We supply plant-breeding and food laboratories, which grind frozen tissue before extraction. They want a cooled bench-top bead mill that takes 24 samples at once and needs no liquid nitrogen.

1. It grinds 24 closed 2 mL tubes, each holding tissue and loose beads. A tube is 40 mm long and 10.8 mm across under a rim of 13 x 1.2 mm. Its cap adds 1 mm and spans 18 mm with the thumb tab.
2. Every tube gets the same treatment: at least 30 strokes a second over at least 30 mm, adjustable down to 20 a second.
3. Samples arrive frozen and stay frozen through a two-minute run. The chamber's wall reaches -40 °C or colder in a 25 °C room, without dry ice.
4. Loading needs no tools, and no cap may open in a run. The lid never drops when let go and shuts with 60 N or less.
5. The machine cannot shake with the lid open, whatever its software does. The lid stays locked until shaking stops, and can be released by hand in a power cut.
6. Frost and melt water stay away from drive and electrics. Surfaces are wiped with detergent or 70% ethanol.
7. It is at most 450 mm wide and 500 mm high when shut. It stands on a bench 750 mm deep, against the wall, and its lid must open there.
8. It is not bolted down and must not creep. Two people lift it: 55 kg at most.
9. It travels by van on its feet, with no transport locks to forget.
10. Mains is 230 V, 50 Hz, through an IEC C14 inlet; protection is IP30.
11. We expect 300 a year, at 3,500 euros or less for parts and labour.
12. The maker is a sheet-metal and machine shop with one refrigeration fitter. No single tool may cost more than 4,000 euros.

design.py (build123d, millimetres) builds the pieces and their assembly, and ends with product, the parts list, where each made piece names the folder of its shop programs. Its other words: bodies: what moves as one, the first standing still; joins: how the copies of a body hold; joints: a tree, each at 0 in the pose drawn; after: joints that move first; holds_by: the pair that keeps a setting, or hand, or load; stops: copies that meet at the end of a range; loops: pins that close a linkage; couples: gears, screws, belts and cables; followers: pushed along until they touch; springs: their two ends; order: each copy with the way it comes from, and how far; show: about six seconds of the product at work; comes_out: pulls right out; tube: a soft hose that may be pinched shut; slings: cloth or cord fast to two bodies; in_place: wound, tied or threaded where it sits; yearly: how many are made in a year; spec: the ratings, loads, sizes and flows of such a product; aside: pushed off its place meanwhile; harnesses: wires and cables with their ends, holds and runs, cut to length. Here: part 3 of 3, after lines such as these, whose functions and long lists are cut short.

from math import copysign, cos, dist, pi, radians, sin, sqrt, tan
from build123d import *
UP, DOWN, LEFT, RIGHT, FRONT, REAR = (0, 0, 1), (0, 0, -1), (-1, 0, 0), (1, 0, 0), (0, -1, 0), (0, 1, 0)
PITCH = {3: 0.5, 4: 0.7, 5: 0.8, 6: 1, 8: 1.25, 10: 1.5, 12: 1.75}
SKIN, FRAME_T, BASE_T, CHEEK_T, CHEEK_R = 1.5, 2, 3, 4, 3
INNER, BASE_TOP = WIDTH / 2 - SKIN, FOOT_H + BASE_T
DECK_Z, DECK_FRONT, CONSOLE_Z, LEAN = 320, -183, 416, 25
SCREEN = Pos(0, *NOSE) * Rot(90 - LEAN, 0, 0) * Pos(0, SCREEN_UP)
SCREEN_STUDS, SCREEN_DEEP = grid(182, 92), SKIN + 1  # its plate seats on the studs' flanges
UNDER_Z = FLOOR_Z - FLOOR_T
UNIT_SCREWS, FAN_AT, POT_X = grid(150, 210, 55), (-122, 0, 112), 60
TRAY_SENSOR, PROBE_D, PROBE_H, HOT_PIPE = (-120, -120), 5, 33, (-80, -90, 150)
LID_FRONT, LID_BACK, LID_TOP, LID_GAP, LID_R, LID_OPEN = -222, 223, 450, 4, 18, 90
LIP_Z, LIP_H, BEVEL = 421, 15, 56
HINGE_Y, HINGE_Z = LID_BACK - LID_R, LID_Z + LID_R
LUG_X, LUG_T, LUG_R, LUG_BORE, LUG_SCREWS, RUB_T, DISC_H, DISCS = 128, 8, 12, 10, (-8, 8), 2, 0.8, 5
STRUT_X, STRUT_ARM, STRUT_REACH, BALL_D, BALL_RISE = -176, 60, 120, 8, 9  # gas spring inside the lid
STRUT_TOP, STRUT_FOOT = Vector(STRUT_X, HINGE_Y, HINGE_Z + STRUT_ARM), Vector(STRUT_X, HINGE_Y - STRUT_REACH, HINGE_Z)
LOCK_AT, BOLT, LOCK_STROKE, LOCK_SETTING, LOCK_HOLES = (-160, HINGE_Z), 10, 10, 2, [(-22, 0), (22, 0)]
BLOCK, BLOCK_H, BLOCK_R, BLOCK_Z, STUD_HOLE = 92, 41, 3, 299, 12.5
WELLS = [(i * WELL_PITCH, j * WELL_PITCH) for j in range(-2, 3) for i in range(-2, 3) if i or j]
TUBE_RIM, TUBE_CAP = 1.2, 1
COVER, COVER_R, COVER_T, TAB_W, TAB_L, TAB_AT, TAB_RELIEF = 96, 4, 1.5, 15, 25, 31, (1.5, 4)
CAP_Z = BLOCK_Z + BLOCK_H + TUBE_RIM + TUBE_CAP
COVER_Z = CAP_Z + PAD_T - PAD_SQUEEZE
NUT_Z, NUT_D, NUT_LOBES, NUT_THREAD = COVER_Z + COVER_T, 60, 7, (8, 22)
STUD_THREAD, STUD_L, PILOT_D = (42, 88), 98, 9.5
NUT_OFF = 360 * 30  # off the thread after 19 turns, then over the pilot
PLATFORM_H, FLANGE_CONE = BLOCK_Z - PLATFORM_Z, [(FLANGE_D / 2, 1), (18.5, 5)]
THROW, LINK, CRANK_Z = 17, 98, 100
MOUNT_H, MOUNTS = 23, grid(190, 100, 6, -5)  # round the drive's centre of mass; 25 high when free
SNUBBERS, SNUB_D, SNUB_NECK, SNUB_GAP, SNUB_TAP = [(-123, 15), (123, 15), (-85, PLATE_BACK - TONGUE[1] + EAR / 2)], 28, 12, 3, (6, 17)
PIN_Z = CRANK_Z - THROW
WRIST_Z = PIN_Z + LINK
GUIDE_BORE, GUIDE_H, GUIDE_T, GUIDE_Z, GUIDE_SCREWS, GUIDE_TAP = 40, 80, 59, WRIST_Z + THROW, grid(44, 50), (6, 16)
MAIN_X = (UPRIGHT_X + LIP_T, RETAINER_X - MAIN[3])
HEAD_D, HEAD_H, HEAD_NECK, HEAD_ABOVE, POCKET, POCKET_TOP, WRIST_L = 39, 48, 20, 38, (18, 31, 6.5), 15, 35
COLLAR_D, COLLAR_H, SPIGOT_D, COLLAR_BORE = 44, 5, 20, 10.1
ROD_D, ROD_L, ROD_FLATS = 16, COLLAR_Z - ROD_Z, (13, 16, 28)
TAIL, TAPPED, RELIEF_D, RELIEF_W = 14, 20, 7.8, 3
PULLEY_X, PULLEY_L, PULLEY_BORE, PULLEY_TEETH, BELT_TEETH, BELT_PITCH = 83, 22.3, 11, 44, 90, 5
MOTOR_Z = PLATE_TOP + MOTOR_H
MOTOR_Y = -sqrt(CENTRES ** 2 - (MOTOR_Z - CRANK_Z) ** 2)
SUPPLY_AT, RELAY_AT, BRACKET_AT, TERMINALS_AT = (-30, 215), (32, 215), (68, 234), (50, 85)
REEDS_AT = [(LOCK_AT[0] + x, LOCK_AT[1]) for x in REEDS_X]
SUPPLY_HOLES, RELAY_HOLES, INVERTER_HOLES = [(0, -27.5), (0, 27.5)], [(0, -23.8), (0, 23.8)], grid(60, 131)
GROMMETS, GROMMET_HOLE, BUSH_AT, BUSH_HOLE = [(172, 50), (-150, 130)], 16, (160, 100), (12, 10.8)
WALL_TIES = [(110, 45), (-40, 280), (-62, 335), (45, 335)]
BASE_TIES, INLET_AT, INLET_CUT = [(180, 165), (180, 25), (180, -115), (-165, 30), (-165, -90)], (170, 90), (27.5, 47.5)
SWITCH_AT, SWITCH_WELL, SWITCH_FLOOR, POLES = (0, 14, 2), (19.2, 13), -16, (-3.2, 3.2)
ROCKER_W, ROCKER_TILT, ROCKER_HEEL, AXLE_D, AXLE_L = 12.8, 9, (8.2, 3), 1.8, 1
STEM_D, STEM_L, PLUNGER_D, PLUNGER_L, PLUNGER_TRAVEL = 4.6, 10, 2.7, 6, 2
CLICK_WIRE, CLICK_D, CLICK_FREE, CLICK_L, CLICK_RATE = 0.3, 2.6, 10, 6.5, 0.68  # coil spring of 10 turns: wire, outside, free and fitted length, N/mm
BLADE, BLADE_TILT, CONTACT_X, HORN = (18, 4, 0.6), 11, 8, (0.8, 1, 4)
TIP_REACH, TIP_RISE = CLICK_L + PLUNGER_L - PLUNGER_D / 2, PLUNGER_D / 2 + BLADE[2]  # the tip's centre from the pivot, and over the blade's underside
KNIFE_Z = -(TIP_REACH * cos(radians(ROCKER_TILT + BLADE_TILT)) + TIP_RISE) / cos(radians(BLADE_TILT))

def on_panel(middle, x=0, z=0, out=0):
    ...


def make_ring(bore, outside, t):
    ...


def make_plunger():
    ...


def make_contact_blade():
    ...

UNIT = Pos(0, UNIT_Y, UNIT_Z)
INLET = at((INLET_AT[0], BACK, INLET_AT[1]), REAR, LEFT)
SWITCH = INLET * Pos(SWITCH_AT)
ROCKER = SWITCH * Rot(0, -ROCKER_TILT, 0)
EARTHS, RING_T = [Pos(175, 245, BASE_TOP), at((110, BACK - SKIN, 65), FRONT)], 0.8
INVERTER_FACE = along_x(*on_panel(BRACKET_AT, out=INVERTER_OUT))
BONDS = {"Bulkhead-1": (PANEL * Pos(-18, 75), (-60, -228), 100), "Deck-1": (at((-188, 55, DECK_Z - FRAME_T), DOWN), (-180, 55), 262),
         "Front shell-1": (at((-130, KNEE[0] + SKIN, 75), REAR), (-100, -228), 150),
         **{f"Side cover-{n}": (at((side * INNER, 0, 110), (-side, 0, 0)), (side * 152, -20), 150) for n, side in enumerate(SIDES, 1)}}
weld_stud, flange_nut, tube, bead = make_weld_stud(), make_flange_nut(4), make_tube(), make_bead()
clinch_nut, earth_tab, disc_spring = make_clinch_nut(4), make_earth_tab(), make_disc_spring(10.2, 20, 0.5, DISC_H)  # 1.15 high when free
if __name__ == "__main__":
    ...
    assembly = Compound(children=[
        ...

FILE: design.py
        *[ROCKER * Pos(0, y, -CLICK_L) * make_ring(CLICK_D - 2 * CLICK_WIRE, CLICK_D, CLICK_L) for y in POLES],  # Rocker spring
        *[ROCKER * Pos(0, y, -TIP_REACH) * make_plunger() for y in POLES],  # Rocker plunger
        *[SWITCH * Pos(0, y, KNIFE_Z) * Rot(0, BLADE_TILT, 0) * make_contact_blade() for y in POLES],  # Contact blade
        EARTHS[0] * weld_stud,  # Earth stud-1
        EARTHS[1] * weld_stud,  # Rear stud-1
        *[earth * Pos(0, 0, 1 + rings * RING_T) * flange_nut for earth, rings in zip(EARTHS, (2, 1))],  # Earth nut
        *[place * earth_tab for place, _, _ in BONDS.values()],  # Panel earth tab
        *[Pos(*p, BASE_TOP) * earth_tab for _, p, _ in BONDS.values()],  # Base earth tab
    ])


def made(folder, material, finish, *threads, **more):
    return {"folder": folder, "material": material, "finish": finish, "threads": threads, **more}


def bought(name, material, finish, grams, *threads, **more):
    return {"bought": name, "material": material, "finish": finish, "grams": grams, "threads": threads, **more}


def thread(d, start, end, male=False, xy=(0, 0)):
    return {"male": male, "d": d, "pitch": PITCH[d], "from": (*xy, start), "to": (*xy, end)}


def copies(name, count, first=1):
    return [f"{name}-{first + n}" for n in range(count)]


def put(names, way, travel=40):
    return {"put": names.split(", ") if isinstance(names, str) else names, "from": way, "travel": travel}


def from_inside(name):
    """The clinch nuts in the left, right and rear flanges."""
    return [put(copies(name, 3, 3 * n + 1), way, 10) for n, way in enumerate((RIGHT, LEFT, FRONT))]


def group(name, first, *steps):
    return {"group": name, "steps": [{"put": [first]}, *steps]}


TEAL, DARK = "#3f827d paint", "#35363a paint"
STEEL, STAINLESS, ALLOY, ALLOY_SHEET = "mild steel S235", "stainless steel 304", "aluminium 6061-T6", "aluminium 5052-H32"
COLD_UNIT = "low-temperature refrigeration condensing unit with fan and drier, prewired, 230 V 260 W, 90 W at -55 C, 350 x 230"
MOTOR = "induction motor, frame 63 B3, 180 W, 4 poles, 230 V delta, with thermistor"
STRUT = "gas spring 150 N with two M6 ball studs, rod 6, tube 15, 185 long, stroke 60"
KNOB = "seven-lobed knob 60, M12 brass bush, through, with captive stainless thrust ball bearing"
TAPER_PULLEY = "steel timing pulley HTD 5M, 44 teeth, 15 mm belt, with taper bush 1108, bore 11, keyway"
LOCK = "geared electric latch 24 V 8 W, sprung slanted bolt, stroke 10, opens under 100 N, with a contact that closes when the bolt is right out"
MAINS = ("IEC C14 inlet with fuse 5 x 20 T 6.3 A and two-pole switch, prewired, 10 A 250 V, snap-in, "
         f"operating force 3 N, rocker springs {CLICK_RATE} N/mm, free length {CLICK_FREE}")
DISPLAY = "7 inch serial touch display module with panel gasket, 24 V 4 W"
BEAD_TUBE = "snap-cap tube 2 mL, round bottom, filled with a 5 mm steel bead"
# Every thread of drive, stud and hinges is set with thread locker; cap screws are 12.9
SCREWS = {"ISO7380 M4x6": ["Deck", "Upper", "Striker", "Bracket"], "ISO7380 M4x8": ["Bulkhead", "Lower", "Lug", "Ring", "Panel", "Inverter"],
          "ISO7380 M4x10": ["Cheek"], "ISO7380 M4x12": ["Retainer"], "ISO7380 M5x10": ["Foot"], "ISO7380 M5x12": ["Block"],
          "ISO7380 M6x12": ["Unit"], "ISO7380 M6x10": ["Isolator"], "ISO7380 M6x16": ["Snubber"], "ISO7380 M3x4": ["Supply"], "ISO7380 M3x6": ["Board"],
          "ISO4762 M5x45": ["Weight"], "ISO4762 M6x16": ["Plate"], "ISO4762 M6x20": ["Upright", "Ballast"], "ISO4762 M6x60": ["Guide"]}
CLINCHED = {"Foot nut": (5, 4, "Base-1"), "Unit nut": (6, 4, "Base-1"), "Bulkhead nut": (4, 4, "Base-1"), "Lower nut": (4, 9, "Base-1"),
            "Upper nut": (4, 9, "Deck-1"), "Deck nut": (4, 4, "Deck-1"), "Cheek nut": (4, 6, "Bulkhead-1"), "Panel nut": (4, 7, "Bulkhead-1"),
            "Inverter nut": (4, 4, "Inverter bracket-1"), "Striker nut": (4, 2, "Lid pan-1")}  # thread, count, sheet
OPENED = {"catch": LOCK_STROKE, "lid": LID_OPEN}
UNCLAMPED = {**OPENED, "nut": NUT_OFF}
UNCOVERED = {**UNCLAMPED, "cover": 80}


# Wiring

def spot(place, *point):
    return (place * Pos(point)).position


def end(on, by, point, out, row=RIGHT, pitch=6):
    return {"on": on, "by": by, "at": point, "out": out, "row": row, "pitch": pitch}


def plug(reference):
    return {"board": "Control board-1", "ref": reference}


def base_tie(n):
    return {"tie": "Base-1", "at": (*BASE_TIES[n], BASE_TOP + 4.5), "along": FRONT}


def wall_tie(n):
    return {"tie": "Bulkhead-1", "at": on_panel(WALL_TIES[n], out=4.5), "along": RIGHT}


def wires(a, b, size, amps, nets, first=(1, 1)):
    """One wire a net, from pin to pin in a row."""
    return [[net, f"{a}.{first[0] + n}", f"{b}.{first[1] + n}", f"{size} {COLOURS.get(net, 'white')}", 0 if net == "PE" else amps] for n, net in enumerate(nets.split())]


def jumper(name, after, a, b, length, *wire):
    return {"name": name, "after": after, "ends": {"a": a, "b": b}, "runs": [["a", length, "b"]], "wires": wires("a", "b", *wire)}


POWER, SIGNAL = "0.75 mm2", "AWG24"
COLOURS = {"L": "brown", "N": "blue", "PE": "green-yellow", "COLD": "black", "VIN": "red", "+24V": "red", "+5V": "orange", "GND": "black",
           "TX": "yellow", "A": "violet", "B": "grey", "DRIVE_24V": "orange", "ENABLE": "yellow", "LOCK": "violet"}
HARNESSES = [
    {"name": "Earth", "after": "Lower screw-7",
     "ends": {"inlet": end("Mains inlet-1", "spade 4.8", spot(INLET, 0, -11.5, -25), FRONT),
              "base": end("Earth stud-1", "ring M4", spot(EARTHS[0], 0, 0, 1), REAR, UP),
              "panel": end("Rear stud-1", "ring M4", spot(EARTHS[1], 0, 0, 1), RIGHT, FRONT)},
     "runs": [["inlet", 80, "base"], ["inlet", 110, (145, 265, 70), "panel"]],
     "wires": wires("inlet", "base", POWER, 0, "PE") + wires("inlet", "panel", POWER, 0, "PE")},
    {"name": "Mains", "after": "Lower screw-7",
     "ends": {"inlet": end("Mains inlet-1", "spade 4.8", spot(INLET, 0, 14, -25), FRONT, pitch=10),
              "stud": end("Earth stud-1", "ring M4", spot(EARTHS[0], 0, 0, 1 + RING_T), FRONT, UP),
              "cold": end("Compressor-1", "ferrule", spot(UNIT, POT_X + 106, -28, 115), FRONT),
              "block": end("Terminal block-1", "ferrule", on_panel(TERMINALS_AT, 0, -10, 10), DOWN)},
     "holds": {"t1": base_tie(0), "t2": base_tie(1), "t3": base_tie(2), "t4": wall_tie(0)},
     "runs": [["inlet", 150, "t1"], ["stud", 75, "t1"], {"via": ["cold", 195, "t2"], "cover": "sleeve"},
              {"via": ["t1", 145, "t2", 145, "t3", 150, on_panel(GROMMETS[0]), "t4"], "cover": "sleeve"}, ["t4", 75, "block"]],
     "wires": wires("inlet", "block", POWER, 3, "L N") + wires("stud", "block", POWER, 0, "PE", (1, 3)) + wires("cold", "block", POWER, 1.6, "COLD N PE", (1, 4))},
    jumper("Supply feed", "Panel screw-1", end("Terminal block-1", "ferrule", on_panel(TERMINALS_AT, -27, 10, 10), UP),
           end("Power supply-1", "ferrule", on_panel(SUPPLY_AT, 12, -39, 13), DOWN), 95, POWER, 0.3, "L N PE"),
    jumper("Relay feed", "Panel screw-1", end("Terminal block-1", "ferrule", on_panel(TERMINALS_AT, 0, 10, 10), UP),
           end("Relay-1", "ferrule", on_panel(RELAY_AT, 0, -30, 16), DOWN, pitch=28), 90, POWER, 1.6, "L COLD"),
    jumper("Inverter feed", "Panel screw-1", end("Terminal block-1", "ferrule", on_panel(TERMINALS_AT, 27, 10, 10), UP),
           end("Inverter-1", "ferrule", spot(INVERTER_FACE, 18, -59, 60), DOWN, REAR), 105, POWER, 2, "L N PE"),
    {"name": "24 V", "after": "Panel screw-1",  # 0 V is earthed, since the thermistor's leads come from the motor
     "ends": {"supply": end("Power supply-1", "ferrule", on_panel(SUPPLY_AT, -16, -39, 13), DOWN), "board": plug("J1"),
              "earth": end("Terminal block-1", "ferrule", on_panel(TERMINALS_AT, -39, 0, 10), LEFT, UP)},
     "runs": [["supply", 80, "board"], ["supply", 135, "earth"]],
     "wires": wires("supply", "board", "AWG22", 0.6, "VIN GND") + [["GND", "supply.2", "earth.1", f"{POWER} {COLOURS['PE']}", 0]]},

    {"name": "Motor", "after": "Bulkhead screw-1",
     "ends": {"drive": end("Inverter-1", "ferrule", spot(INVERTER_FACE, -8, -59, 92), DOWN, REAR),
              "motor": end("Motor-1", "ferrule", (PULLEY_X - 37, MOTOR_Y, MOTOR_Z + 80), RIGHT, REAR, 3)},
     "holds": {"bush": {"by": "Cable bush-1", "at": on_panel(BUSH_AT, out=-2.5), "along": REAR}},
     "runs": [["drive", 100, "bush", 230, (160, MOTOR_Y, 150), "motor"]],
     "cables": [{"kind": "4x0.75 screened cable", "d": 6.9, "from": "drive", "to": "motor",
                 "cores": [["U", "1", "1", "brown", 1.1], ["V", "2", "2", "black", 1.1], ["W", "3", "3", "grey", 1.1], ["PE", "4", "4", COLOURS["PE"], 0]]}]},
    {"name": "Control", "after": "Panel screw-1",  # ENABLE goes to the inverter's safe-torque-off input
     "ends": {"board": plug("J4"), "drive": end("Inverter-1", "ferrule", spot(INVERTER_FACE, 0, 59, 55), UP, REAR, 3.5),
              "relay": end("Relay-1", "ferrule", on_panel(RELAY_AT, 0, 30, 16), UP, pitch=25)},
     "holds": {"t1": wall_tie(1), "t2": wall_tie(3)}, "runs": [["board", 90, "t1", 110, "t2", 105, "drive"], ["t1", 95, "relay"]],
     "wires": wires("board", "drive", SIGNAL, 0.02, "DRIVE_24V ENABLE B A GND") + wires("board", "relay", SIGNAL, 0.02, "+24V RELAY", (6, 1))},
    {"name": "Lid", "after": "Setting nut-1",  # the lid's two reed contacts, crimped together at the tie, and the bolt's contact lie in series
     "ends": {"board": {**plug("J3"), "fitted_in_place": True}, "lock": end("Lid lock-1", "lead", on_panel(LOCK_AT, 14, 0, 45), RIGHT, UP, 3),
              "reed": end("Lid switch-1", "lead", on_panel(REEDS_AT[0], out=19 - FRAME_T), FRONT, pitch=2),
              "twin": end("Lid switch-2", "lead", on_panel(REEDS_AT[1], out=19 - FRAME_T), FRONT, pitch=2)},
     "holds": {"t1": wall_tie(2)},
     "runs": [["reed", 90, "t1", 185, on_panel(WALL_TIES[2], 15, -25, 20), "board"], ["lock", 110, "t1"], ["twin", 75, "t1"]],
     "wires": wires("board", "lock", SIGNAL, 0.35, "+24V LOCK LID SEATED") + wires("board", "reed", SIGNAL, 0.02, "SEATED", (5, 1))
              + wires("reed", "twin", SIGNAL, 0.02, "SHUT", (2, 1)) + wires("board", "twin", SIGNAL, 0.02, "+5V", (6, 2))},
    {"name": "Sensors", "after": "Deck screw-1",
     "ends": {"board": {**plug("J5"), "fitted_in_place": True}, "tray": end("Tray sensor-1", "lead", (*TRAY_SENSOR, UNDER_Z - 27), DOWN, pitch=2),
              "pipe": end("Pipe sensor-1", "lead", spot(UNIT * Pos(HOT_PIPE), 0, -4.5, 7), FRONT, pitch=2),
              "motor": end("Motor-1", "ferrule", (PULLEY_X - 113, MOTOR_Y, MOTOR_Z + 80), LEFT, REAR, 3)},
     "holds": {"t1": base_tie(3), "t2": base_tie(4)},
     "runs": [["pipe", 220, "t1", 125, "t2"], ["tray", 280, (-160, -100, 200), (-165, -50, 70), "t2"], ["motor", 280, (-155, -60, 90), "t2"],
              {"via": ["t2", 235, on_panel(GROMMETS[1]), "board"], "cover": "sleeve"}],
     "wires": [wire for n, name in enumerate(("tray", "pipe", "motor")) for wire in wires("board", name, SIGNAL, 0.001, f"T_{name.upper()} GND", (2 * n + 1, 1))]},
    jumper("Display", "Setting nut-1", plug("J2"), end("Touch display-1", "JST XH 4", spot(SCREEN, -60, -35, -SCREEN_DEEP - 13), -SCREEN.z_axis.direction, pitch=2.5),
           150, SIGNAL, 0.2, "+24V TX RX GND"),
    *[jumper(f"Earth lead {n}", "Setting nut-1", end(f"Panel earth tab-{n}", "spade 6.3", spot(place, 0, 0, 9), place.z_axis.direction, place.y_axis.direction),
             end(f"Base earth tab-{n}", "spade 6.3", (*p, BASE_TOP + 9), UP, REAR), length, POWER, 0, "PE")
      for n, (place, p, length) in enumerate(BONDS.values(), 1)],
]


def act(name, joint, grip, point, by, curve):
    return {"act": name, "joint": joint, "from": curve[0][0], "to": curve[-1][0], "grip": grip, "at": point, "hold": "Base-1", "by": by, "curve": curve, "source": "worked"}


LID_GRIP, NUT_GRIP = (0, LID_FRONT, LIP_Z + 3), (0, 0, NUT_Z + 22)
LID_FORCES = ["Gas spring tube-1", ["Friction washer-3", "Hinge lug-1"], ["Friction washer-4", "Hinge lug-2"], *copies("Disc spring", 2 * DISCS)]
CLAMPING = ["Clamp spring-1", ["Cover pad-1", "Tube-1"], ["Locking pellet-1", "Hand nut-1"]]
CLICKING = [*copies("Rocker spring", 2), *[[f"Rocker plunger-{n}", f"Contact blade-{n}"] for n in (1, 2)]]

product = {
    "name": "Cryogenic tissue grinder for 24 tubes",
    "yearly": 300,
    "pieces": {
        "Base": made("base", STEEL, "dark grey paint"),
        "Base rib": made("base_rib", STEEL, "dark grey paint"),
        "Bulkhead": made("bulkhead", ALLOY_SHEET, TEAL),
        "Inverter bracket": made("inverter_bracket", ALLOY_SHEET, "aluminium"),
        "Deck": made("deck", ALLOY_SHEET, TEAL),
        "Rear panel": made("rear_panel", ALLOY_SHEET, TEAL),
        "Side cover": made("side_cover", ALLOY_SHEET, TEAL),
        "Front shell": made("front_shell", ALLOY_SHEET, TEAL),
        "Left cheek": made("left_cheek", ALLOY_SHEET, TEAL),
        "Right cheek": made("right_cheek", ALLOY_SHEET, TEAL),
        "Hinge lug": made("hinge_lug", STEEL, TEAL),
        "Strut lug": made("strut_lug", STEEL, TEAL),
        "Tray floor": made("tray_floor", STAINLESS, "stainless steel"),
        "Tray wall": made("tray_wall", STAINLESS, "stainless steel"),
        "Tray rim": made("tray_rim", STAINLESS, "stainless steel"),
        "Thermal break": made("thermal_break", "foam", "black rubber"),  # closed-cell polyethylene
        "Gasket": made("gasket", "foam", "black rubber"),  # soft EPDM sealing foam, 4 kPa at a third
        "Diaphragm": made("diaphragm", "silicone", "black rubber"),
        "Clamp ring": made("clamp_ring", ALLOY, "aluminium"),
        "Tray jacket": made("tray_jacket", "foam", "#d9c98f plastic"),  # rigid polyurethane, as in the lid
        "Drip pan": made("drip_pan", "ABS", "white plastic"),
        "Evaporator": made("evaporator", "copper", "copper"),
        "Reducer": made("reducer", "copper", "copper"),
        "Capillary": made("capillary", "copper", "copper"),
        "Capillary hanger": made("capillary_hanger", STEEL, "zinc steel"),
        "Lid skin": made("lid_skin", ALLOY_SHEET, DARK),
        "Lid pan": made("lid_pan", ALLOY_SHEET, DARK),
        "Lid cheek": made("lid_cheek", ALLOY_SHEET, DARK),
        "Lid liner": made("lid_liner", "ABS", "#747287 plastic"),
        "Lid foam": made("lid_foam", "foam", "#d9c98f plastic"),
        "Hinge block": made("hinge_block", ALLOY, "aluminium"),
        "Strut block": made("strut_block", ALLOY, "aluminium"),
        "Striker": made("striker", STAINLESS, "stainless steel"),
        "Drive plate": made("drive_plate", STEEL, "zinc steel"),
        "Snubber": made("snubber", "acetal (POM)", "black plastic"),
        "Ballast": made("ballast", STEEL, "zinc steel"),
        "Upright": made("upright", ALLOY, "aluminium"),
        "Guide": made("guide", ALLOY, "aluminium"),
        "Bearing retainer": made("bearing_retainer", STEEL, "zinc steel"),
        "Crankshaft": made("crankshaft", "alloy steel 42CrMo4", "blackened steel"),  # from quenched and tempered bar
        "Counterweight": made("counterweight", STEEL, "blackened steel"),
        "Bearing spacer": made("bearing_spacer", "free-cutting steel 11SMnPb30", "steel"),
        "Bearing sleeve": made("bearing_sleeve", STEEL, "steel"),
        "Wrist pin": made("wrist_pin", "bearing steel 100Cr6", "ground steel"),
        "Connecting rod": made("connecting_rod", "aluminium 7075-T6", "aluminium"),
        "Crosshead": made("crosshead", "aluminium 7075-T6", "aluminium", thread(10, HEAD_ABOVE, POCKET_TOP)),
        "Push rod": made("push_rod", "stainless steel 303", "stainless steel", thread(10, -RELIEF_W, -TAIL - 4, True), thread(10, ROD_L, ROD_L - TAPPED)),
        "Rod collar": made("rod_collar", "stainless steel 303", "stainless steel"),
        "Platform": made("platform", "stainless steel 303", "stainless steel", thread(10, -RELIEF_W, -TAIL - COLLAR_H, True), thread(10, PLATFORM_H, PLATFORM_H - TAPPED)),
        "Clamp stud": made("clamp_stud", "stainless steel 303", "stainless steel", thread(10, -RELIEF_W, -TAIL, True), thread(12, *STUD_THREAD, True)),
        "Tube block": made("tube_block", ALLOY, "aluminium"),
        "Cover pad": made("cover_pad", "foam", "black rubber"),  # firm EPDM sponge, 14 N on each cap
        "Clamp cover": made("clamp_cover", STAINLESS, "stainless steel"),
        "Spring keeper": made("spring_keeper", STAINLESS, "stainless steel"),
        "Control board": made("control_board", "FR4", "green"),
        **{f"{use} screw": {"bought": size, "finish": "blackened steel" if "4762" in size else "stainless steel"} for size, uses in SCREWS.items() for use in uses},
        "Earth stud": bought("weld stud M4 x 10, ISO 13918 PT", STEEL, "steel", 1, thread(4, 2, 10, True)),
        **{f"{use} stud": bought("aluminium weld stud M4 x 10, ISO 13918 PT", ALLOY_SHEET, "aluminium", 0.4, thread(4, 2, 10, True)) for use in ("Shell", "Tray", "Hanger", "Rear")},
        **{f"{use} nut": bought("serrated flange nut M4, DIN 6923", "steel", "zinc steel", 1, thread(4, 0, 4)) for use in ("Shell", "Tray", "Hanger", "Earth", "Setting")},
        **{f"{use} {ring}": bought(f"sealed ball bearing {size}-2RS C3", "bearing steel 100Cr6", "ground steel", share * grams)
           for use, size, grams in (("Main bearing", 6203, 64), ("Big end", 6201, 37)) for ring, share in (("inner", 0.25), ("outer", 0.75))},
        "Small end bearing": bought("sealed drawn cup needle bearing HK1214-2RS, 12 x 16 x 14", "bearing steel 100Cr6", "ground steel", 10),
        "Guide ring": bought("slit guide ring for a 40 bore, tape 9.7 x 1.5, carbon-filled PTFE, runs dry to 5 m/s", "PTFE", "black plastic", 3.5, flexible=True),
        "Motor bolt": bought("carriage bolt M6 x 25, DIN 603, class 8.8, zinc plated", "zinc steel", "zinc steel", 8, thread(6, -7, -25, True)),
        "Motor nut": bought("serrated flange nut M6, DIN 6923", "steel", "zinc steel", 3, thread(6, 0, 6)),
        **{name: {"bought": f"CLINCH M{d}"} for name, (d, _, _) in CLINCHED.items()},
        "Setting stud": {"bought": "STUD M4x12"},
        "Panel earth tab": bought("aluminium weld-on earth tab 6.3 x 0.8", ALLOY_SHEET, "aluminium", 0.4),
        "Base earth tab": bought("weld-on earth tab 6.3 x 0.8", STEEL, "steel", 1),
        "Tray spacer": bought("round spacer M4 x 3, bore 4.3, outside 8, nylon", "PA6", "white plastic", 0.1),
        "Standoff": {"bought": "STANDOFF M3x10"},
        "Dowel": bought("slotted spring pin ISO 8752 3 x 10, stainless", "stainless spring steel 301", "stainless steel", 0.3, flexible=True),
        "Pulley key": bought("parallel key DIN 6885 A 4 x 4 x 16", "steel C45", "steel", 2),
        "Pin circlip": bought("shaft circlip DIN 471 12 x 1", "spring steel", "blackened steel", 0.5, flexible=True),
        "Shaft circlip": bought("shaft circlip DIN 471 17 x 1", "spring steel", "blackened steel", 0.8, flexible=True),
        "Eye circlip": bought("bore circlip DIN 472 32 x 1.2", "spring steel", "blackened steel", 2, flexible=True),
        "Hinge bolt": bought("shoulder screw 10 x 16, M8, ISO 7379", "alloy steel 12.9", "blackened steel", 24, thread(8, 0, -13, True)),
        "Friction washer": bought("friction washer 10.2 x 20 x 2", "phenolic laminate", "black plastic", 0.6),
        "Disc spring": bought("disc spring DIN 2093 C, 20 x 10.2 x 0.5, 225 N as fitted", "spring steel", "blackened steel", 0.9),
        "Gas spring tube": bought(STRUT, STEEL, "black paint", 53),
        "Gas spring rod": bought(STRUT, "steel C35", "chrome", 27),
        "Ball stud": bought(STRUT, "zinc steel", "zinc steel", 6, thread(6, -BALL_RISE, -BALL_RISE - 10, True)),
        "Hole plug": bought("hole plug 22 mm, flat head", "PA6", "#35363a plastic", 1, flexible=True),
        "Bumper": bought("self-adhesive rubber bumper 16 x 4", "rubber", "black rubber", 1),
        "Foot": bought("rubber foot 32 x 20 with steel washer, M5, 21 kg", "rubber", "black rubber", 16),
        "Grommet": bought("rubber grommet for a 16 mm hole, 16 x 12, 2 mm panel", "rubber", "black rubber", 1.4, flexible=True),
        "Cable bush": bought("snap-in strain relief for a 12 x 10.8 hole, 2 mm panel, cable 6.8 to 7", "PA6", "black plastic", 1),
        **{f"{use} lagging": bought("closed-cell pipe insulation 8 x 13, slit, self-sealing", "foam", "black rubber", 14) for use in ("Feed", "Suction")},
        "Capillary pad": bought("self-adhesive butyl damping pad 32 x 16 x 3", "rubber", "black rubber", 2),
        "Capillary tie": bought("cable tie 3.6 x 140, nylon, 180 N", "PA6", "white plastic", 0.5, flexible=True),
        "Hose nipple": bought("flanged hose nipple for 8 mm hose, solvent-welded", "ABS", "white plastic", 0.6),
        "Drain hose": bought("silicone hose 8 x 12", "silicone", "white plastic", 20, flexible=True),
        "Isolator": bought("waisted anti-vibration mount 30 x 25, two tapped steel plates M6, 25 N/mm, butyl, damping 15%", "rubber", "black rubber", 35,
                           thread(6, 0, 9), thread(6, MOUNT_H, MOUNT_H - 9)),
        "Motor": bought(MOTOR, "aluminium", "grey paint", 4260),
        "Motor shaft": bought(MOTOR, "steel C45", "steel", 40),
        "Pulley": bought(TAPER_PULLEY, "steel C45", "blackened steel", 470),
        "Taper bush": bought(TAPER_PULLEY, "cast iron", "blackened steel", 145),
        "Belt": bought("timing belt HTD 450-5M-15", "rubber", "black rubber", 23, flexible=True),
        "Hand nut": bought(KNOB, "bakelite", "black plastic", 70, thread(12, *NUT_THREAD)),
        "Thrust plate": bought(KNOB, "stainless steel 440C", "stainless steel", 18),
        "Clamp spring": bought("stainless disc spring DIN 2093 B, 28 x 14.2 x 1, 1100 N as fitted", "stainless spring steel 301", "stainless steel", 3.6),
        "Locking pellet": bought("nylon thread-locking pellet 4 x 4", "PA6", "white plastic", 0.06),
        "Tube": bought(BEAD_TUBE, "PP medical", "clear", 1.1, prop=True),
        "Bead": bought(BEAD_TUBE, "stainless steel 440C", "stainless steel", 0.5, prop=True, rattles=True),
        "Condenser": bought(COLD_UNIT, "zinc steel", "zinc steel", 4200),
        "Condenser fan": bought(COLD_UNIT, "aluminium", "aluminium", 100),
        "Compressor": bought(COLD_UNIT, STEEL, "black paint", 8500),
        "Unit pipes": bought(COLD_UNIT, "copper", "copper", 200),
        "Tray sensor": bought("air temperature sensor NTC 2k, -55 to 80 C, flanged plastic stem, with leads", "PBT", "black plastic", 3),
        "Pipe sensor": bought("saddle temperature sensor NTC 10k for 6 mm pipe, with leads", "aluminium", "aluminium", 4),
        "Touch display": bought(DISPLAY, "glass", "#0a0a0c plastic", 320),
        "Display gasket": bought(DISPLAY, "foam", "black rubber", 1),
        "Lid lock": bought(LOCK, "zinc steel", "zinc steel", 130),
        "Lock catch": bought(LOCK, "steel", "chrome", 20),
        "Lid switch": bought("snap-in reed contact 6.4 x 19, normally open, 30 V 0.1 A, with leads", "PA6", "black plastic", 1.5),
        "Lid magnet": {"bought": "MAGNET 6x2"},
        "Power supply": bought("cased switch-mode power supply, 230 V to 24 V, 25 W, covered screw terminals", "aluminium", "aluminium", 170, *[thread(3, 0, 3, xy=p) for p in SUPPLY_HOLES]),
        "Relay": bought("finger-safe solid state relay 25 A 230 V, control 24 V DC", "PBT", "white plastic", 100),
        "Inverter": bought("frequency inverter 0.37 kW, 230 V, 2.4 A, RS-485, safe torque off, 72 x 143 x 122", "aluminium", "dark grey plastic", 1000),
        "Terminal block": bought("distribution terminal block, 4 poles of 5 ways, 2.5 mm2, 450 V 24 A", "PA6 V0", "grey plastic", 45),
        "Mains inlet": bought(MAINS, "PA6 V0", "black plastic", 27),
        "Mains rocker": bought(MAINS, "PC", "red plastic", 1.5),
        "Rocker spring": bought(MAINS, "spring steel", "steel", 0.05),
        "Rocker plunger": bought(MAINS, "PA6 V0", "white plastic", 0.04),  # its tip is greased
        "Contact blade": bought(MAINS, "brass C260", "silver", 0.36),  # silver-plated
    },
    "bodies": {
        "frame": ["Base-1"],  # with the drive, which shakes 0.5 each way on its mounts, and 2 as it passes their resonance
        "rotor": ["Motor shaft-1", "Pulley-2", "Taper bush-2"],
        "crank": ["Crankshaft-1", "Counterweight-1", "Big end inner-1", "Pin circlip-1", "Bearing spacer-1", "Shaft circlip-1", "Pulley key-1",
                  "Pulley-1", "Taper bush-1", *copies("Weight screw", 2), *copies("Main bearing inner", 2)],
        "link": ["Connecting rod-1", "Big end outer-1", "Small end bearing-1", "Eye circlip-1"],
        "shaker": ["Crosshead-1", "Wrist pin-1", "Push rod-1", "Rod collar-1", "Platform-1", "Clamp stud-1", "Locking pellet-1",
                   *copies("Guide ring", 2), *copies("Dowel", 2)],
        "block": ["Tube block-1", *copies("Tube", 23, 2), *copies("Bead", 23, 2)],
        "tube": ["Tube-1", "Bead-1"],
        "cover": ["Clamp cover-1", "Cover pad-1", "Spring keeper-1", "Clamp spring-1"],
        "nut": ["Hand nut-1"],
        "thrust": ["Thrust plate-1"],
        "lid": ["Lid skin-1", "Lid pan-1", "Lid liner-1", "Lid foam-1", "Striker-1", *copies("Lid magnet", 2), "Strut block-1", "Ball stud-2", *copies("Block screw", 6),
                *copies("Friction washer", 4), *copies("Disc spring", 2 * DISCS),
                *[c for name in ("Lid cheek", "Hinge block", "Hinge bolt", "Hole plug", "Striker nut", "Striker screw") for c in copies(name, 2)]],
        "strut rod": ["Gas spring rod-1"],
        "strut tube": ["Gas spring tube-1"],
        "catch": ["Lock catch-1"],
        "rocker": ["Mains rocker-1", *copies("Rocker spring", 2)],
        **{f"plunger {n}": [f"Rocker plunger-{n}"] for n in (1, 2)},
        **{f"blade {n}": [f"Contact blade-{n}"] for n in (1, 2)},
        "fan": ["Condenser fan-1"],
    },
    "joins": [
        # TIG seams, dressed flush; stud and spot welds
        ["Left cheek-1", "Front shell-1", "weld"], ["Right cheek-1", "Front shell-1", "weld"], *[[rib, "Base-1", "weld"] for rib in copies("Base rib", 2)],
        ["Tray wall-1", "Tray floor-1", "weld"], ["Tray rim-1", "Tray wall-1", "weld"], ["Lid skin-1", "Lid pan-1", "weld"], ["Spring keeper-1", "Clamp cover-1", "weld"],
        *[[cheek, sheet, "weld"] for cheek in copies("Lid cheek", 2) for sheet in ("Lid skin-1", "Lid pan-1")],
        *[[stud, "Front shell-1", "weld"] for stud in copies("Shell stud", 4)],
        *[[stud, "Deck-1", "weld"] for stud in copies("Tray stud", 8) + copies("Hanger stud", 2)], ["Earth stud-1", "Base-1", "weld"], ["Rear stud-1", "Rear panel-1", "weld"],
        *[[tab, panel, "weld"] for tab, panel in zip(copies("Panel earth tab", 5), BONDS)], *[[tab, "Base-1", "weld"] for tab in copies("Base earth tab", 5)],
        # the coil is soft-soldered to the tray; the four pipe joints are brazed by torch
        ["Evaporator-1", "Tray wall-1", "solder"], ["Reducer-1", "Evaporator-1", "solder"], ["Capillary-1", "Reducer-1", "solder"],
        ["Capillary-1", "Unit pipes-1", "solder"], ["Evaporator-1", "Unit pipes-1", "solder"],
        ["Gasket-1", "Deck-1", "glue"], ["Tray jacket-1", "Tray floor-1", "glue"], ["Tray sensor-1", "Tray floor-1", "glue"],
        ["Lid foam-1", "Lid liner-1", "glue"], ["Lid liner-1", "Lid pan-1", "glue"], ["Cover pad-1", "Clamp cover-1", "glue"],
        *[[bumper, "Deck-1", "glue"] for bumper in copies("Bumper", 2)],
        ["Drip pan-1", "Tray jacket-1", "glue"], ["Hose nipple-1", "Drip pan-1", "glue"], ["Drain hose-1", "Hose nipple-1", "press"],
        ["Capillary pad-1", "Capillary hanger-1", "glue"], ["Capillary tie-1", "Capillary-1", "tie"], ["Capillary tie-1", "Capillary hanger-1", "tie"],
        *[[magnet, "Lid pan-1", "glue"] for magnet in copies("Lid magnet", 2)], *[[f"Friction washer-{n}", f"Hinge block-{n}", "glue"] for n in (1, 2)],
        ["Thermal break-1", "Tray rim-1", "glue"], ["Feed lagging-1", "Evaporator-1", "glue"], ["Suction lagging-1", "Evaporator-1", "glue"],
        *[[nut, sheet, "press"] for name, (_, count, sheet) in CLINCHED.items() for nut in copies(name, count)],
        *[[post, "Bulkhead-1", "press"] for post in copies("Standoff", 4) + copies("Setting stud", 2)],
        *[[dowel, "Platform-1", "press"] for dowel in copies("Dowel", 2)],
        *[[ring, "Crankshaft-1", "press"] for ring in copies("Main bearing inner", 2)], *[[ring, "Upright-1", "press"] for ring in copies("Main bearing outer", 2)],
        ["Big end outer-1", "Connecting rod-1", "press"], ["Small end bearing-1", "Connecting rod-1", "press"], ["Big end inner-1", "Crankshaft-1", "press"],
        ["Wrist pin-1", "Crosshead-1", "press"], ["Locking pellet-1", "Clamp stud-1", "press"],
        ["Taper bush-1", "Crankshaft-1", "press"], ["Taper bush-2", "Motor shaft-1", "press"],  # the cones shrink them on
        ["Mains inlet-1", "Rear panel-1", "snap"], ["Cable bush-1", "Bulkhead-1", "snap"], *[[reed, "Bulkhead-1", "snap"] for reed in copies("Lid switch", 2)], ["Pipe sensor-1", "Unit pipes-1", "glue"],
        *[[f"Hole plug-{n}", f"Lid cheek-{n}", "snap"] for n in (1, 2)],
        *[[tube, "Tube block-1", "rests"] for tube in copies("Tube", 23, 2)],
    ],
    "joints": [
        {"name": "motor", "type": "hinge", "on": "frame", "moves": "rotor", "at": (PULLEY_X, MOTOR_Y, MOTOR_Z), "axis": RIGHT},
        {"name": "crank", "type": "hinge", "on": "frame", "moves": "crank", "at": (MAIN_X[0], 0, CRANK_Z), "axis": RIGHT},
        {"name": "big end", "type": "hinge", "on": "crank", "moves": "link", "at": (0, 0, PIN_Z), "axis": RIGHT},
        {"name": "stroke", "type": "slide", "on": "frame", "moves": "shaker", "at": (0, 0, GUIDE_Z), "axis": UP, "range": [0, 2 * THROW]},
        {"name": "catch", "type": "slide", "on": "frame", "moves": "catch", "at": on_panel(LOCK_AT), "axis": FRONT, "range": [0, LOCK_STROKE]},
        {"name": "lid", "type": "hinge", "on": "frame", "moves": "lid", "at": (0, HINGE_Y, HINGE_Z), "axis": LEFT, "range": [0, LID_OPEN],
         "after": {"catch": LOCK_STROKE}, "holds_by": ["Friction washer-3", "Hinge lug-1"]},
        {"name": "strut foot", "type": "hinge", "on": "frame", "moves": "strut rod", "at": STRUT_FOOT, "axis": LEFT},
        {"name": "strut", "type": "slide", "on": "strut rod", "moves": "strut tube", "at": (STRUT_FOOT + STRUT_TOP) / 2, "axis": (STRUT_TOP - STRUT_FOOT).normalized(),
         "range": [0, STRUT_REACH + STRUT_ARM - (STRUT_TOP - STRUT_FOOT).length]},
        {"name": "nut", "type": "screw", "on": "shaker", "moves": "nut", "at": (0, 0, NUT_Z), "axis": UP, "pitch": PITCH[12], "range": [0, NUT_OFF],
         "comes_out": True, "after": OPENED},
        {"name": "thrust", "type": "hinge", "on": "nut", "moves": "thrust", "at": (0, 0, NUT_Z + 5), "axis": UP},
        {"name": "cover", "type": "slide", "on": "shaker", "moves": "cover", "at": (0, 0, COVER_Z), "axis": UP, "range": [0, 80], "comes_out": True, "holds_by": "hand", "after": UNCLAMPED},
        {"name": "block", "type": "slide", "on": "shaker", "moves": "block", "at": (0, 0, BLOCK_Z), "axis": UP, "range": [0, 105], "comes_out": True, "holds_by": "hand", "after": UNCOVERED},
        {"name": "tube", "type": "slide", "on": "block", "moves": "tube", "at": (*WELLS[0], CAP_Z), "axis": UP, "range": [0, 42], "comes_out": True, "after": {**UNCOVERED, "block": 105}},
        {"name": "rocker", "type": "hinge", "on": "frame", "moves": "rocker", "at": SWITCH.position, "axis": UP, "range": [0, 2 * ROCKER_TILT],
         "holds_by": ["Rocker plunger-1", "Contact blade-1"]},
        *[{"name": f"plunger {n}", "type": "slide", "on": "rocker", "moves": f"plunger {n}", "at": spot(ROCKER, 0, y, -STEM_L), "axis": ROCKER.z_axis.direction,
           "range": [0, PLUNGER_TRAVEL]} for n, y in enumerate(POLES, 1)],
        *[{"name": f"blade {n}", "type": "hinge", "on": "frame", "moves": f"blade {n}", "at": spot(SWITCH, 0, y, KNIFE_Z), "axis": DOWN,
           "range": [0, 2 * BLADE_TILT]} for n, y in enumerate(POLES, 1)],
        {"name": "fan", "type": "hinge", "on": "frame", "moves": "fan", "at": spot(UNIT, *FAN_AT), "axis": RIGHT},
    ],
    "loops": [{"between": ["link", "shaker"], "at": (0, 0, WRIST_Z), "axis": RIGHT}, {"between": ["strut tube", "lid"], "at": STRUT_TOP, "axis": RIGHT, "type": "ball"}],
    "couples": [{"follows": "crank", "drive": "motor", "between": ["Pulley-1", "Pulley-2"], "belt": "Belt-1"}],
    # past the knife edge each plunger tips its blade onto the contact; switching off mirrors this
    "followers": [follower for n in (1, 2) for follower in (
        {"joint": f"plunger {n}", "between": [f"Rocker plunger-{n}", f"Contact blade-{n}"], "toward": -1},
        {"joint": f"blade {n}", "between": [f"Contact blade-{n}", f"Rocker plunger-{n}"], "toward": 1})],
    # the gasket stops the lid softly; the lock's bolt sets where it stands when shut
    "stops": [{"joint": "lid", "at": 0, "between": ["Lid pan-1", "Gasket-1"]}, {"joint": "lid", "at": LID_OPEN, "between": ["Lid skin-1", "Bumper-1"]},
              {"joint": "nut", "at": 0, "between": ["Thrust plate-1", "Clamp spring-1"]}, {"joint": "block", "at": 0, "between": ["Tube block-1", "Platform-1"]},
              {"joint": "tube", "at": 0, "between": ["Tube-1", "Tube block-1"]},
              *[{"joint": "rocker", "at": angle, "between": ["Mains rocker-1", "Mains inlet-1"]} for angle in (0, 2 * ROCKER_TILT)],
              *[{"joint": f"blade {n}", "at": angle, "between": [f"Contact blade-{n}", "Mains inlet-1"]} for n in (1, 2) for angle in (0, 2 * BLADE_TILT)]],
    "springs": [{"copy": "Gas spring tube-1", "from": ["frame", STRUT_FOOT], "to": ["lid", STRUT_TOP]},
                *[{"copy": f"Rocker spring-{n}", "from": ["rocker", spot(ROCKER, 0, y, 0)], "to": [f"plunger {n}", spot(ROCKER, 0, y, -CLICK_L)]} for n, y in enumerate(POLES, 1)]],
    "slings": [["Diaphragm-1", "frame", "shaker"]],
    "order": [
        {"put": ["Base-1"]}, put(copies("Base rib", 2), DOWN), put(["Earth stud-1", *copies("Base earth tab", 5), *copies("Foot nut", 4)], UP), *from_inside("Lower nut"),
        put(copies("Unit nut", 4) + copies("Bulkhead nut", 4) + copies("Foot", 4), DOWN), put(copies("Foot screw", 4), DOWN),
        group("shaft", "Crankshaft-1", put("Counterweight-1", UP), put(copies("Weight screw", 2), UP, 60)),
        group("rod", "Connecting rod-1", put("Big end inner-1, Big end outer-1", LEFT), put("Small end bearing-1, Eye circlip-1", LEFT),
              group("piston", "Crosshead-1", put("Push rod-1", UP), {"put": copies("Guide ring", 2), "in_place": "opened"}), put("@piston", UP), put("Wrist pin-1", LEFT)),
        group("drive", "Drive plate-1", put(copies("Isolator", 4), DOWN), put(copies("Plate screw", 4), UP),
              # a tube backs the first bearing's inner ring while the shaft is pressed in; the second is pressed by both rings
              group("column", "Upright-1", put("Main bearing inner-1, Main bearing outer-1", RIGHT, 60), put("@shaft", LEFT, 90),
                    put("Bearing spacer-1, Bearing sleeve-1", RIGHT, 70), put("Main bearing inner-2, Main bearing outer-2", RIGHT, 50),
                    put("Bearing retainer-1", RIGHT), put(copies("Retainer screw", 4), RIGHT), put("Shaft circlip-1", RIGHT), put("Pulley key-1", UP),
                    put("@rod", LEFT), put("Pin circlip-1", LEFT), put("Guide-1", UP, 120), put(copies("Guide screw", 4), RIGHT, 70)),
              put("@column", UP), put(copies("Upright screw", 4), DOWN), put("Motor-1, Motor shaft-1", UP, 220),
              put(copies("Motor bolt", 4), DOWN), {"put": ["Motor nut-1", "Motor nut-2"], "path": [(0, 0, 11), (0, -40, 0)]},
              {"put": ["Motor nut-3"], "path": [(0, 0, 11), (0, 30, 0), (-120, 0, 0)]}, {"put": ["Motor nut-4"], "path": [(0, 0, 11), (0, 20, 0), (80, 0, 0)]},
              # the pulleys go on with the belt round them
              group("belt", "Belt-1", *[put(f"Pulley-{n}, Taper bush-{n}", RIGHT) for n in (1, 2)]), put("@belt", RIGHT),
              put("Ballast-1", UP), put(copies("Ballast screw", 4), DOWN)),
        put("Condenser-1, Condenser fan-1, Compressor-1, Unit pipes-1", UP, 260), put(copies("Unit screw", 4), UP), put("Pipe sensor-1", UP),
        put("@drive", UP, 230), put(copies("Isolator screw", 4), DOWN),
        *[{"put": [f"Snubber-{n}"], "path": [(copysign(40, x), 0, 0), (0, 0, 230)]} for n, (x, _) in enumerate(SNUBBERS, 1)], put(copies("Snubber screw", 3), DOWN),
        group("electrics", "Bulkhead-1", put(copies("Standoff", 4) + copies("Setting stud", 2) + copies("Panel nut", 7), REAR),
              put(copies("Cheek nut", 3), RIGHT), put(copies("Cheek nut", 3, 4), LEFT), put(["Panel earth tab-1", "Cable bush-1", *copies("Grommet", 2)], FRONT),
              group("bracket", "Inverter bracket-1", put(copies("Inverter nut", 4), LEFT)), put("@bracket", FRONT), put(copies("Bracket screw", 3), FRONT),
              put("Inverter-1", FRONT, 90), put(copies("Inverter screw", 4), RIGHT, 15), put("Control board-1, Power supply-1, Relay-1, Terminal block-1", FRONT),
              put(copies("Supply screw", 2), REAR), put(copies("Board screw", 4) + copies("Panel screw", 4), FRONT)),
        put("@electrics", UP, 260), {"put": copies("Bulkhead screw", 4), "path": [(0, 0, 20), (0, -90, 0)]},
        group("tray", "Tray floor-1", put("Tray wall-1", UP), put("Tray rim-1", UP), put("Evaporator-1", DOWN), put("Reducer-1", DOWN), put("Capillary-1", DOWN),
              put("Diaphragm-1", DOWN), put("Clamp ring-1, Rod collar-1", DOWN), put(copies("Ring screw", 6), UP), put("Tray sensor-1", DOWN), put("Thermal break-1", UP)),
        group("top", "Deck-1", put([*copies("Tray stud", 8), *copies("Hanger stud", 2), "Panel earth tab-2"], DOWN), *from_inside("Upper nut"), put(copies("Deck nut", 4), REAR, 10),
              put(copies("Hinge lug", 2), UP), put(copies("Lug screw", 4) + copies("Tray spacer", 8), DOWN), put("@tray", DOWN),
              put(copies("Tray nut", 8), DOWN), put("Tray jacket-1", DOWN, 80), put("Drip pan-1", DOWN), put("Hose nipple-1", DOWN), put("Drain hose-1", DOWN),
              group("hanger", "Capillary hanger-1", put("Capillary pad-1", REAR)), put("@hanger", DOWN, 150), put(copies("Hanger nut", 2), DOWN),
              put(["Gasket-1", *copies("Bumper", 2)], UP)),
        put("@top", UP, 280), put(copies("Deck screw", 4), FRONT),
        # the pipes are brazed, charged and lagged while rear and sides are open and the deck's rear edge rests on a trestle
        {"put": ["Capillary tie-1"], "in_place": "tied"}, {"put": ["Feed lagging-1", "Suction lagging-1"], "in_place": "opened"},
        group("back", "Rear panel-1", put("Rear stud-1", FRONT),
              put(["Mains inlet-1", "Mains rocker-1", *copies("Rocker spring", 2), *copies("Rocker plunger", 2), *copies("Contact blade", 2)], REAR), put("Grommet-3", REAR)),
        put("@back", REAR), put(copies("Lower screw", 3, 7) + copies("Upper screw", 3, 7), REAR),
        {"put": ["Earth nut-1"], "path": [(0, 0, 30), (60, 0, 0)]}, {"put": ["Earth nut-2"], "path": [(0, -40, 0), (120, 0, 0)]},
        put("Lid lock-1, Lock catch-1", FRONT), put(copies("Setting nut", 2), FRONT, 70), put(copies("Lid switch", 2), REAR),
        group("table", "Platform-1", put(copies("Dowel", 2), UP), put("Clamp stud-1", UP), put("Locking pellet-1", REAR)), put("@table", UP, 80),
        put("Tube block-1", UP, 110), put(copies("Tube", 24) + copies("Bead", 24), UP, 60),
        group("clamp", "Clamp cover-1", put("Clamp spring-1", UP), put("Spring keeper-1", UP), put("Cover pad-1", DOWN)), put("@clamp", UP, 80),
        put("Hand nut-1, Thrust plate-1", UP, 60),
        group("lining", "Lid liner-1", put("Lid foam-1", UP, 120)),
        group("stay", "Strut block-1", put("Ball stud-1, Ball stud-2, Gas spring tube-1, Gas spring rod-1", RIGHT), put("Strut lug-1", LEFT)),
        group("hood", "Lid pan-1", put(copies("Striker nut", 2), REAR), put("Lid skin-1", UP), put("Lid cheek-1", LEFT), put("Lid cheek-2", RIGHT),
              *[step for n, way in enumerate((LEFT, RIGHT), 1) for step in (
                  group(f"pivot {n}", f"Hinge block-{n}", put(f"Friction washer-{n}", way)), {"put": [f"@pivot {n}"], "path": [(0, -120, 0), (0, 0, -90)]})],
              {"put": ["@stay"], "path": [(0, 0, 12), (0, -140, 0), (150, 0, 0), (0, 0, -130)]}, put(copies("Block screw", 6), REAR),
              put("@lining", DOWN, 130), put("Striker-1", FRONT), put(copies("Striker screw", 2) + copies("Lid magnet", 2), FRONT)),
        {**put("@hood", UP, 110), "aside": {"Lock catch-1": (0, -LOCK_STROKE, 0)}},
        # springs and outer washer are stacked on the bolt, which carries them in through the cheek
        *[step for n, way in enumerate((LEFT, RIGHT), 1) for step in (
            group(f"stack {n}", f"Hinge bolt-{n}", *[put(name, -Vector(way)) for name in (*copies("Disc spring", DISCS, (n - 1) * DISCS + 1)[::-1], f"Friction washer-{n + 2}")]),
            put(f"@stack {n}", way, 100), put(f"Hole plug-{n}", way))],
        # the strut's lug is screwed down with the lid open; the lock is set to the shut lid before the front goes on
        {"put": copies("Lug screw", 2, 5), "path": [(0, 0, -40), (-60, 0, 0)]},
        group("front", "Front shell-1", put("Left cheek-1", LEFT), put("Right cheek-1", RIGHT), put("Panel earth tab-3", REAR),
              *[put(names, (0, cos(radians(LEAN)), -sin(radians(LEAN))), 30) for names in (copies("Shell stud", 4), "Touch display-1, Display gasket-1", copies("Shell nut", 4))]),
        put("@front", FRONT, 150),
        *[step for n, way in enumerate((LEFT, RIGHT)) for step in (
            group(f"side {n + 1}", f"Side cover-{n + 1}", put(f"Panel earth tab-{n + 4}", -Vector(way))), put(f"@side {n + 1}", way),
            put([screw for row in ("Cheek", "Lower", "Upper") for screw in copies(f"{row} screw", 3, 3 * n + 1)], way))],
    ],
    "harnesses": HARNESSES,
    "spec": {
        "size": [409, 641, LID_TOP], "grams": 54250, "volts": 230, "watts": 500, "ip": 30, "rpm": 2100, "range_c": [-50, 40],  # it works from 900 rpm, above the mounts' resonance
        "mates": [["Tube block-1", "tube 2 hole"]], "wetted": ["Tube-1", "Bead-1"], "meets": ["water", "ethanol"],
        "work": [{"drive": "motor", "by": "motor", "out": "stroke", "travel": 2 * THROW}],
        # the inertia of 1.1 kg at 35 Hz: it acts up and down, and the mounts pass 55 to 105 N of it to the base
        "loads": [{"on": "Platform-1", "newtons": 1200, "way": DOWN}],
        "acts": [
            act("key press", "rocker", "Mains rocker-1", spot(INLET, 7, 14, 6), CLICKING, [[0, 3.6], [7, 2.7], [11, -0.7], [2 * ROCKER_TILT, -1.5]]),  # past the middle it snaps to its stop
            act("door", "lid", "Lid skin-1", LID_GRIP, LID_FORCES, [[0, -4], [30, 0], [60, 1.5], [LID_OPEN, 2]]),  # unlocked, it rises by itself
            act("undo the hand nut", "nut", "Hand nut-1", NUT_GRIP, CLAMPING, [[0, 1100], [95, 500], [330, 200], [1030, 10], [NUT_OFF, 10]]),
            act("lift", "cover", "Clamp cover-1", (COVER / 2, 0, COVER_Z), [], [[0, 1.4], [80, 1.4]]),
            act("lift", "block", "Tube block-1", (BLOCK / 2, 0, BLOCK_Z + 30), [], [[0, 3.5], [105, 3.5]]),
            act("tube from hole", "tube", "Tube-1", (*WELLS[0], CAP_Z - TUBE_CAP - 40), [], [[0, 0.02], [42, 0.02]]),  # pushed up from below
            act("tighten the hand nut", "nut", "Hand nut-1", NUT_GRIP, CLAMPING, [[NUT_OFF, 10], [1030, 10], [330, 200], [95, 700], [0, 1700]]),
            act("shut the lid", "lid", "Lid skin-1", LID_GRIP, [*LID_FORCES, "a bought latch"], [[LID_OPEN, 9], [45, 10], [3, 15], [0.5, 22], [0, 47]]),
        ],
    },
    "show": [{"light": True, "seconds": 0.4}, {"move": {"catch": LOCK_STROKE}, "seconds": 0.3}, {"move": {"lid": LID_OPEN}, "seconds": 1.3},
             {"move": {"motor": 1800, "fan": 1800}, "seconds": 3, "steady": True}, {"move": {"lid": 0}, "seconds": 1.2}, {"move": {"catch": 0}, "seconds": 0.2}],
}
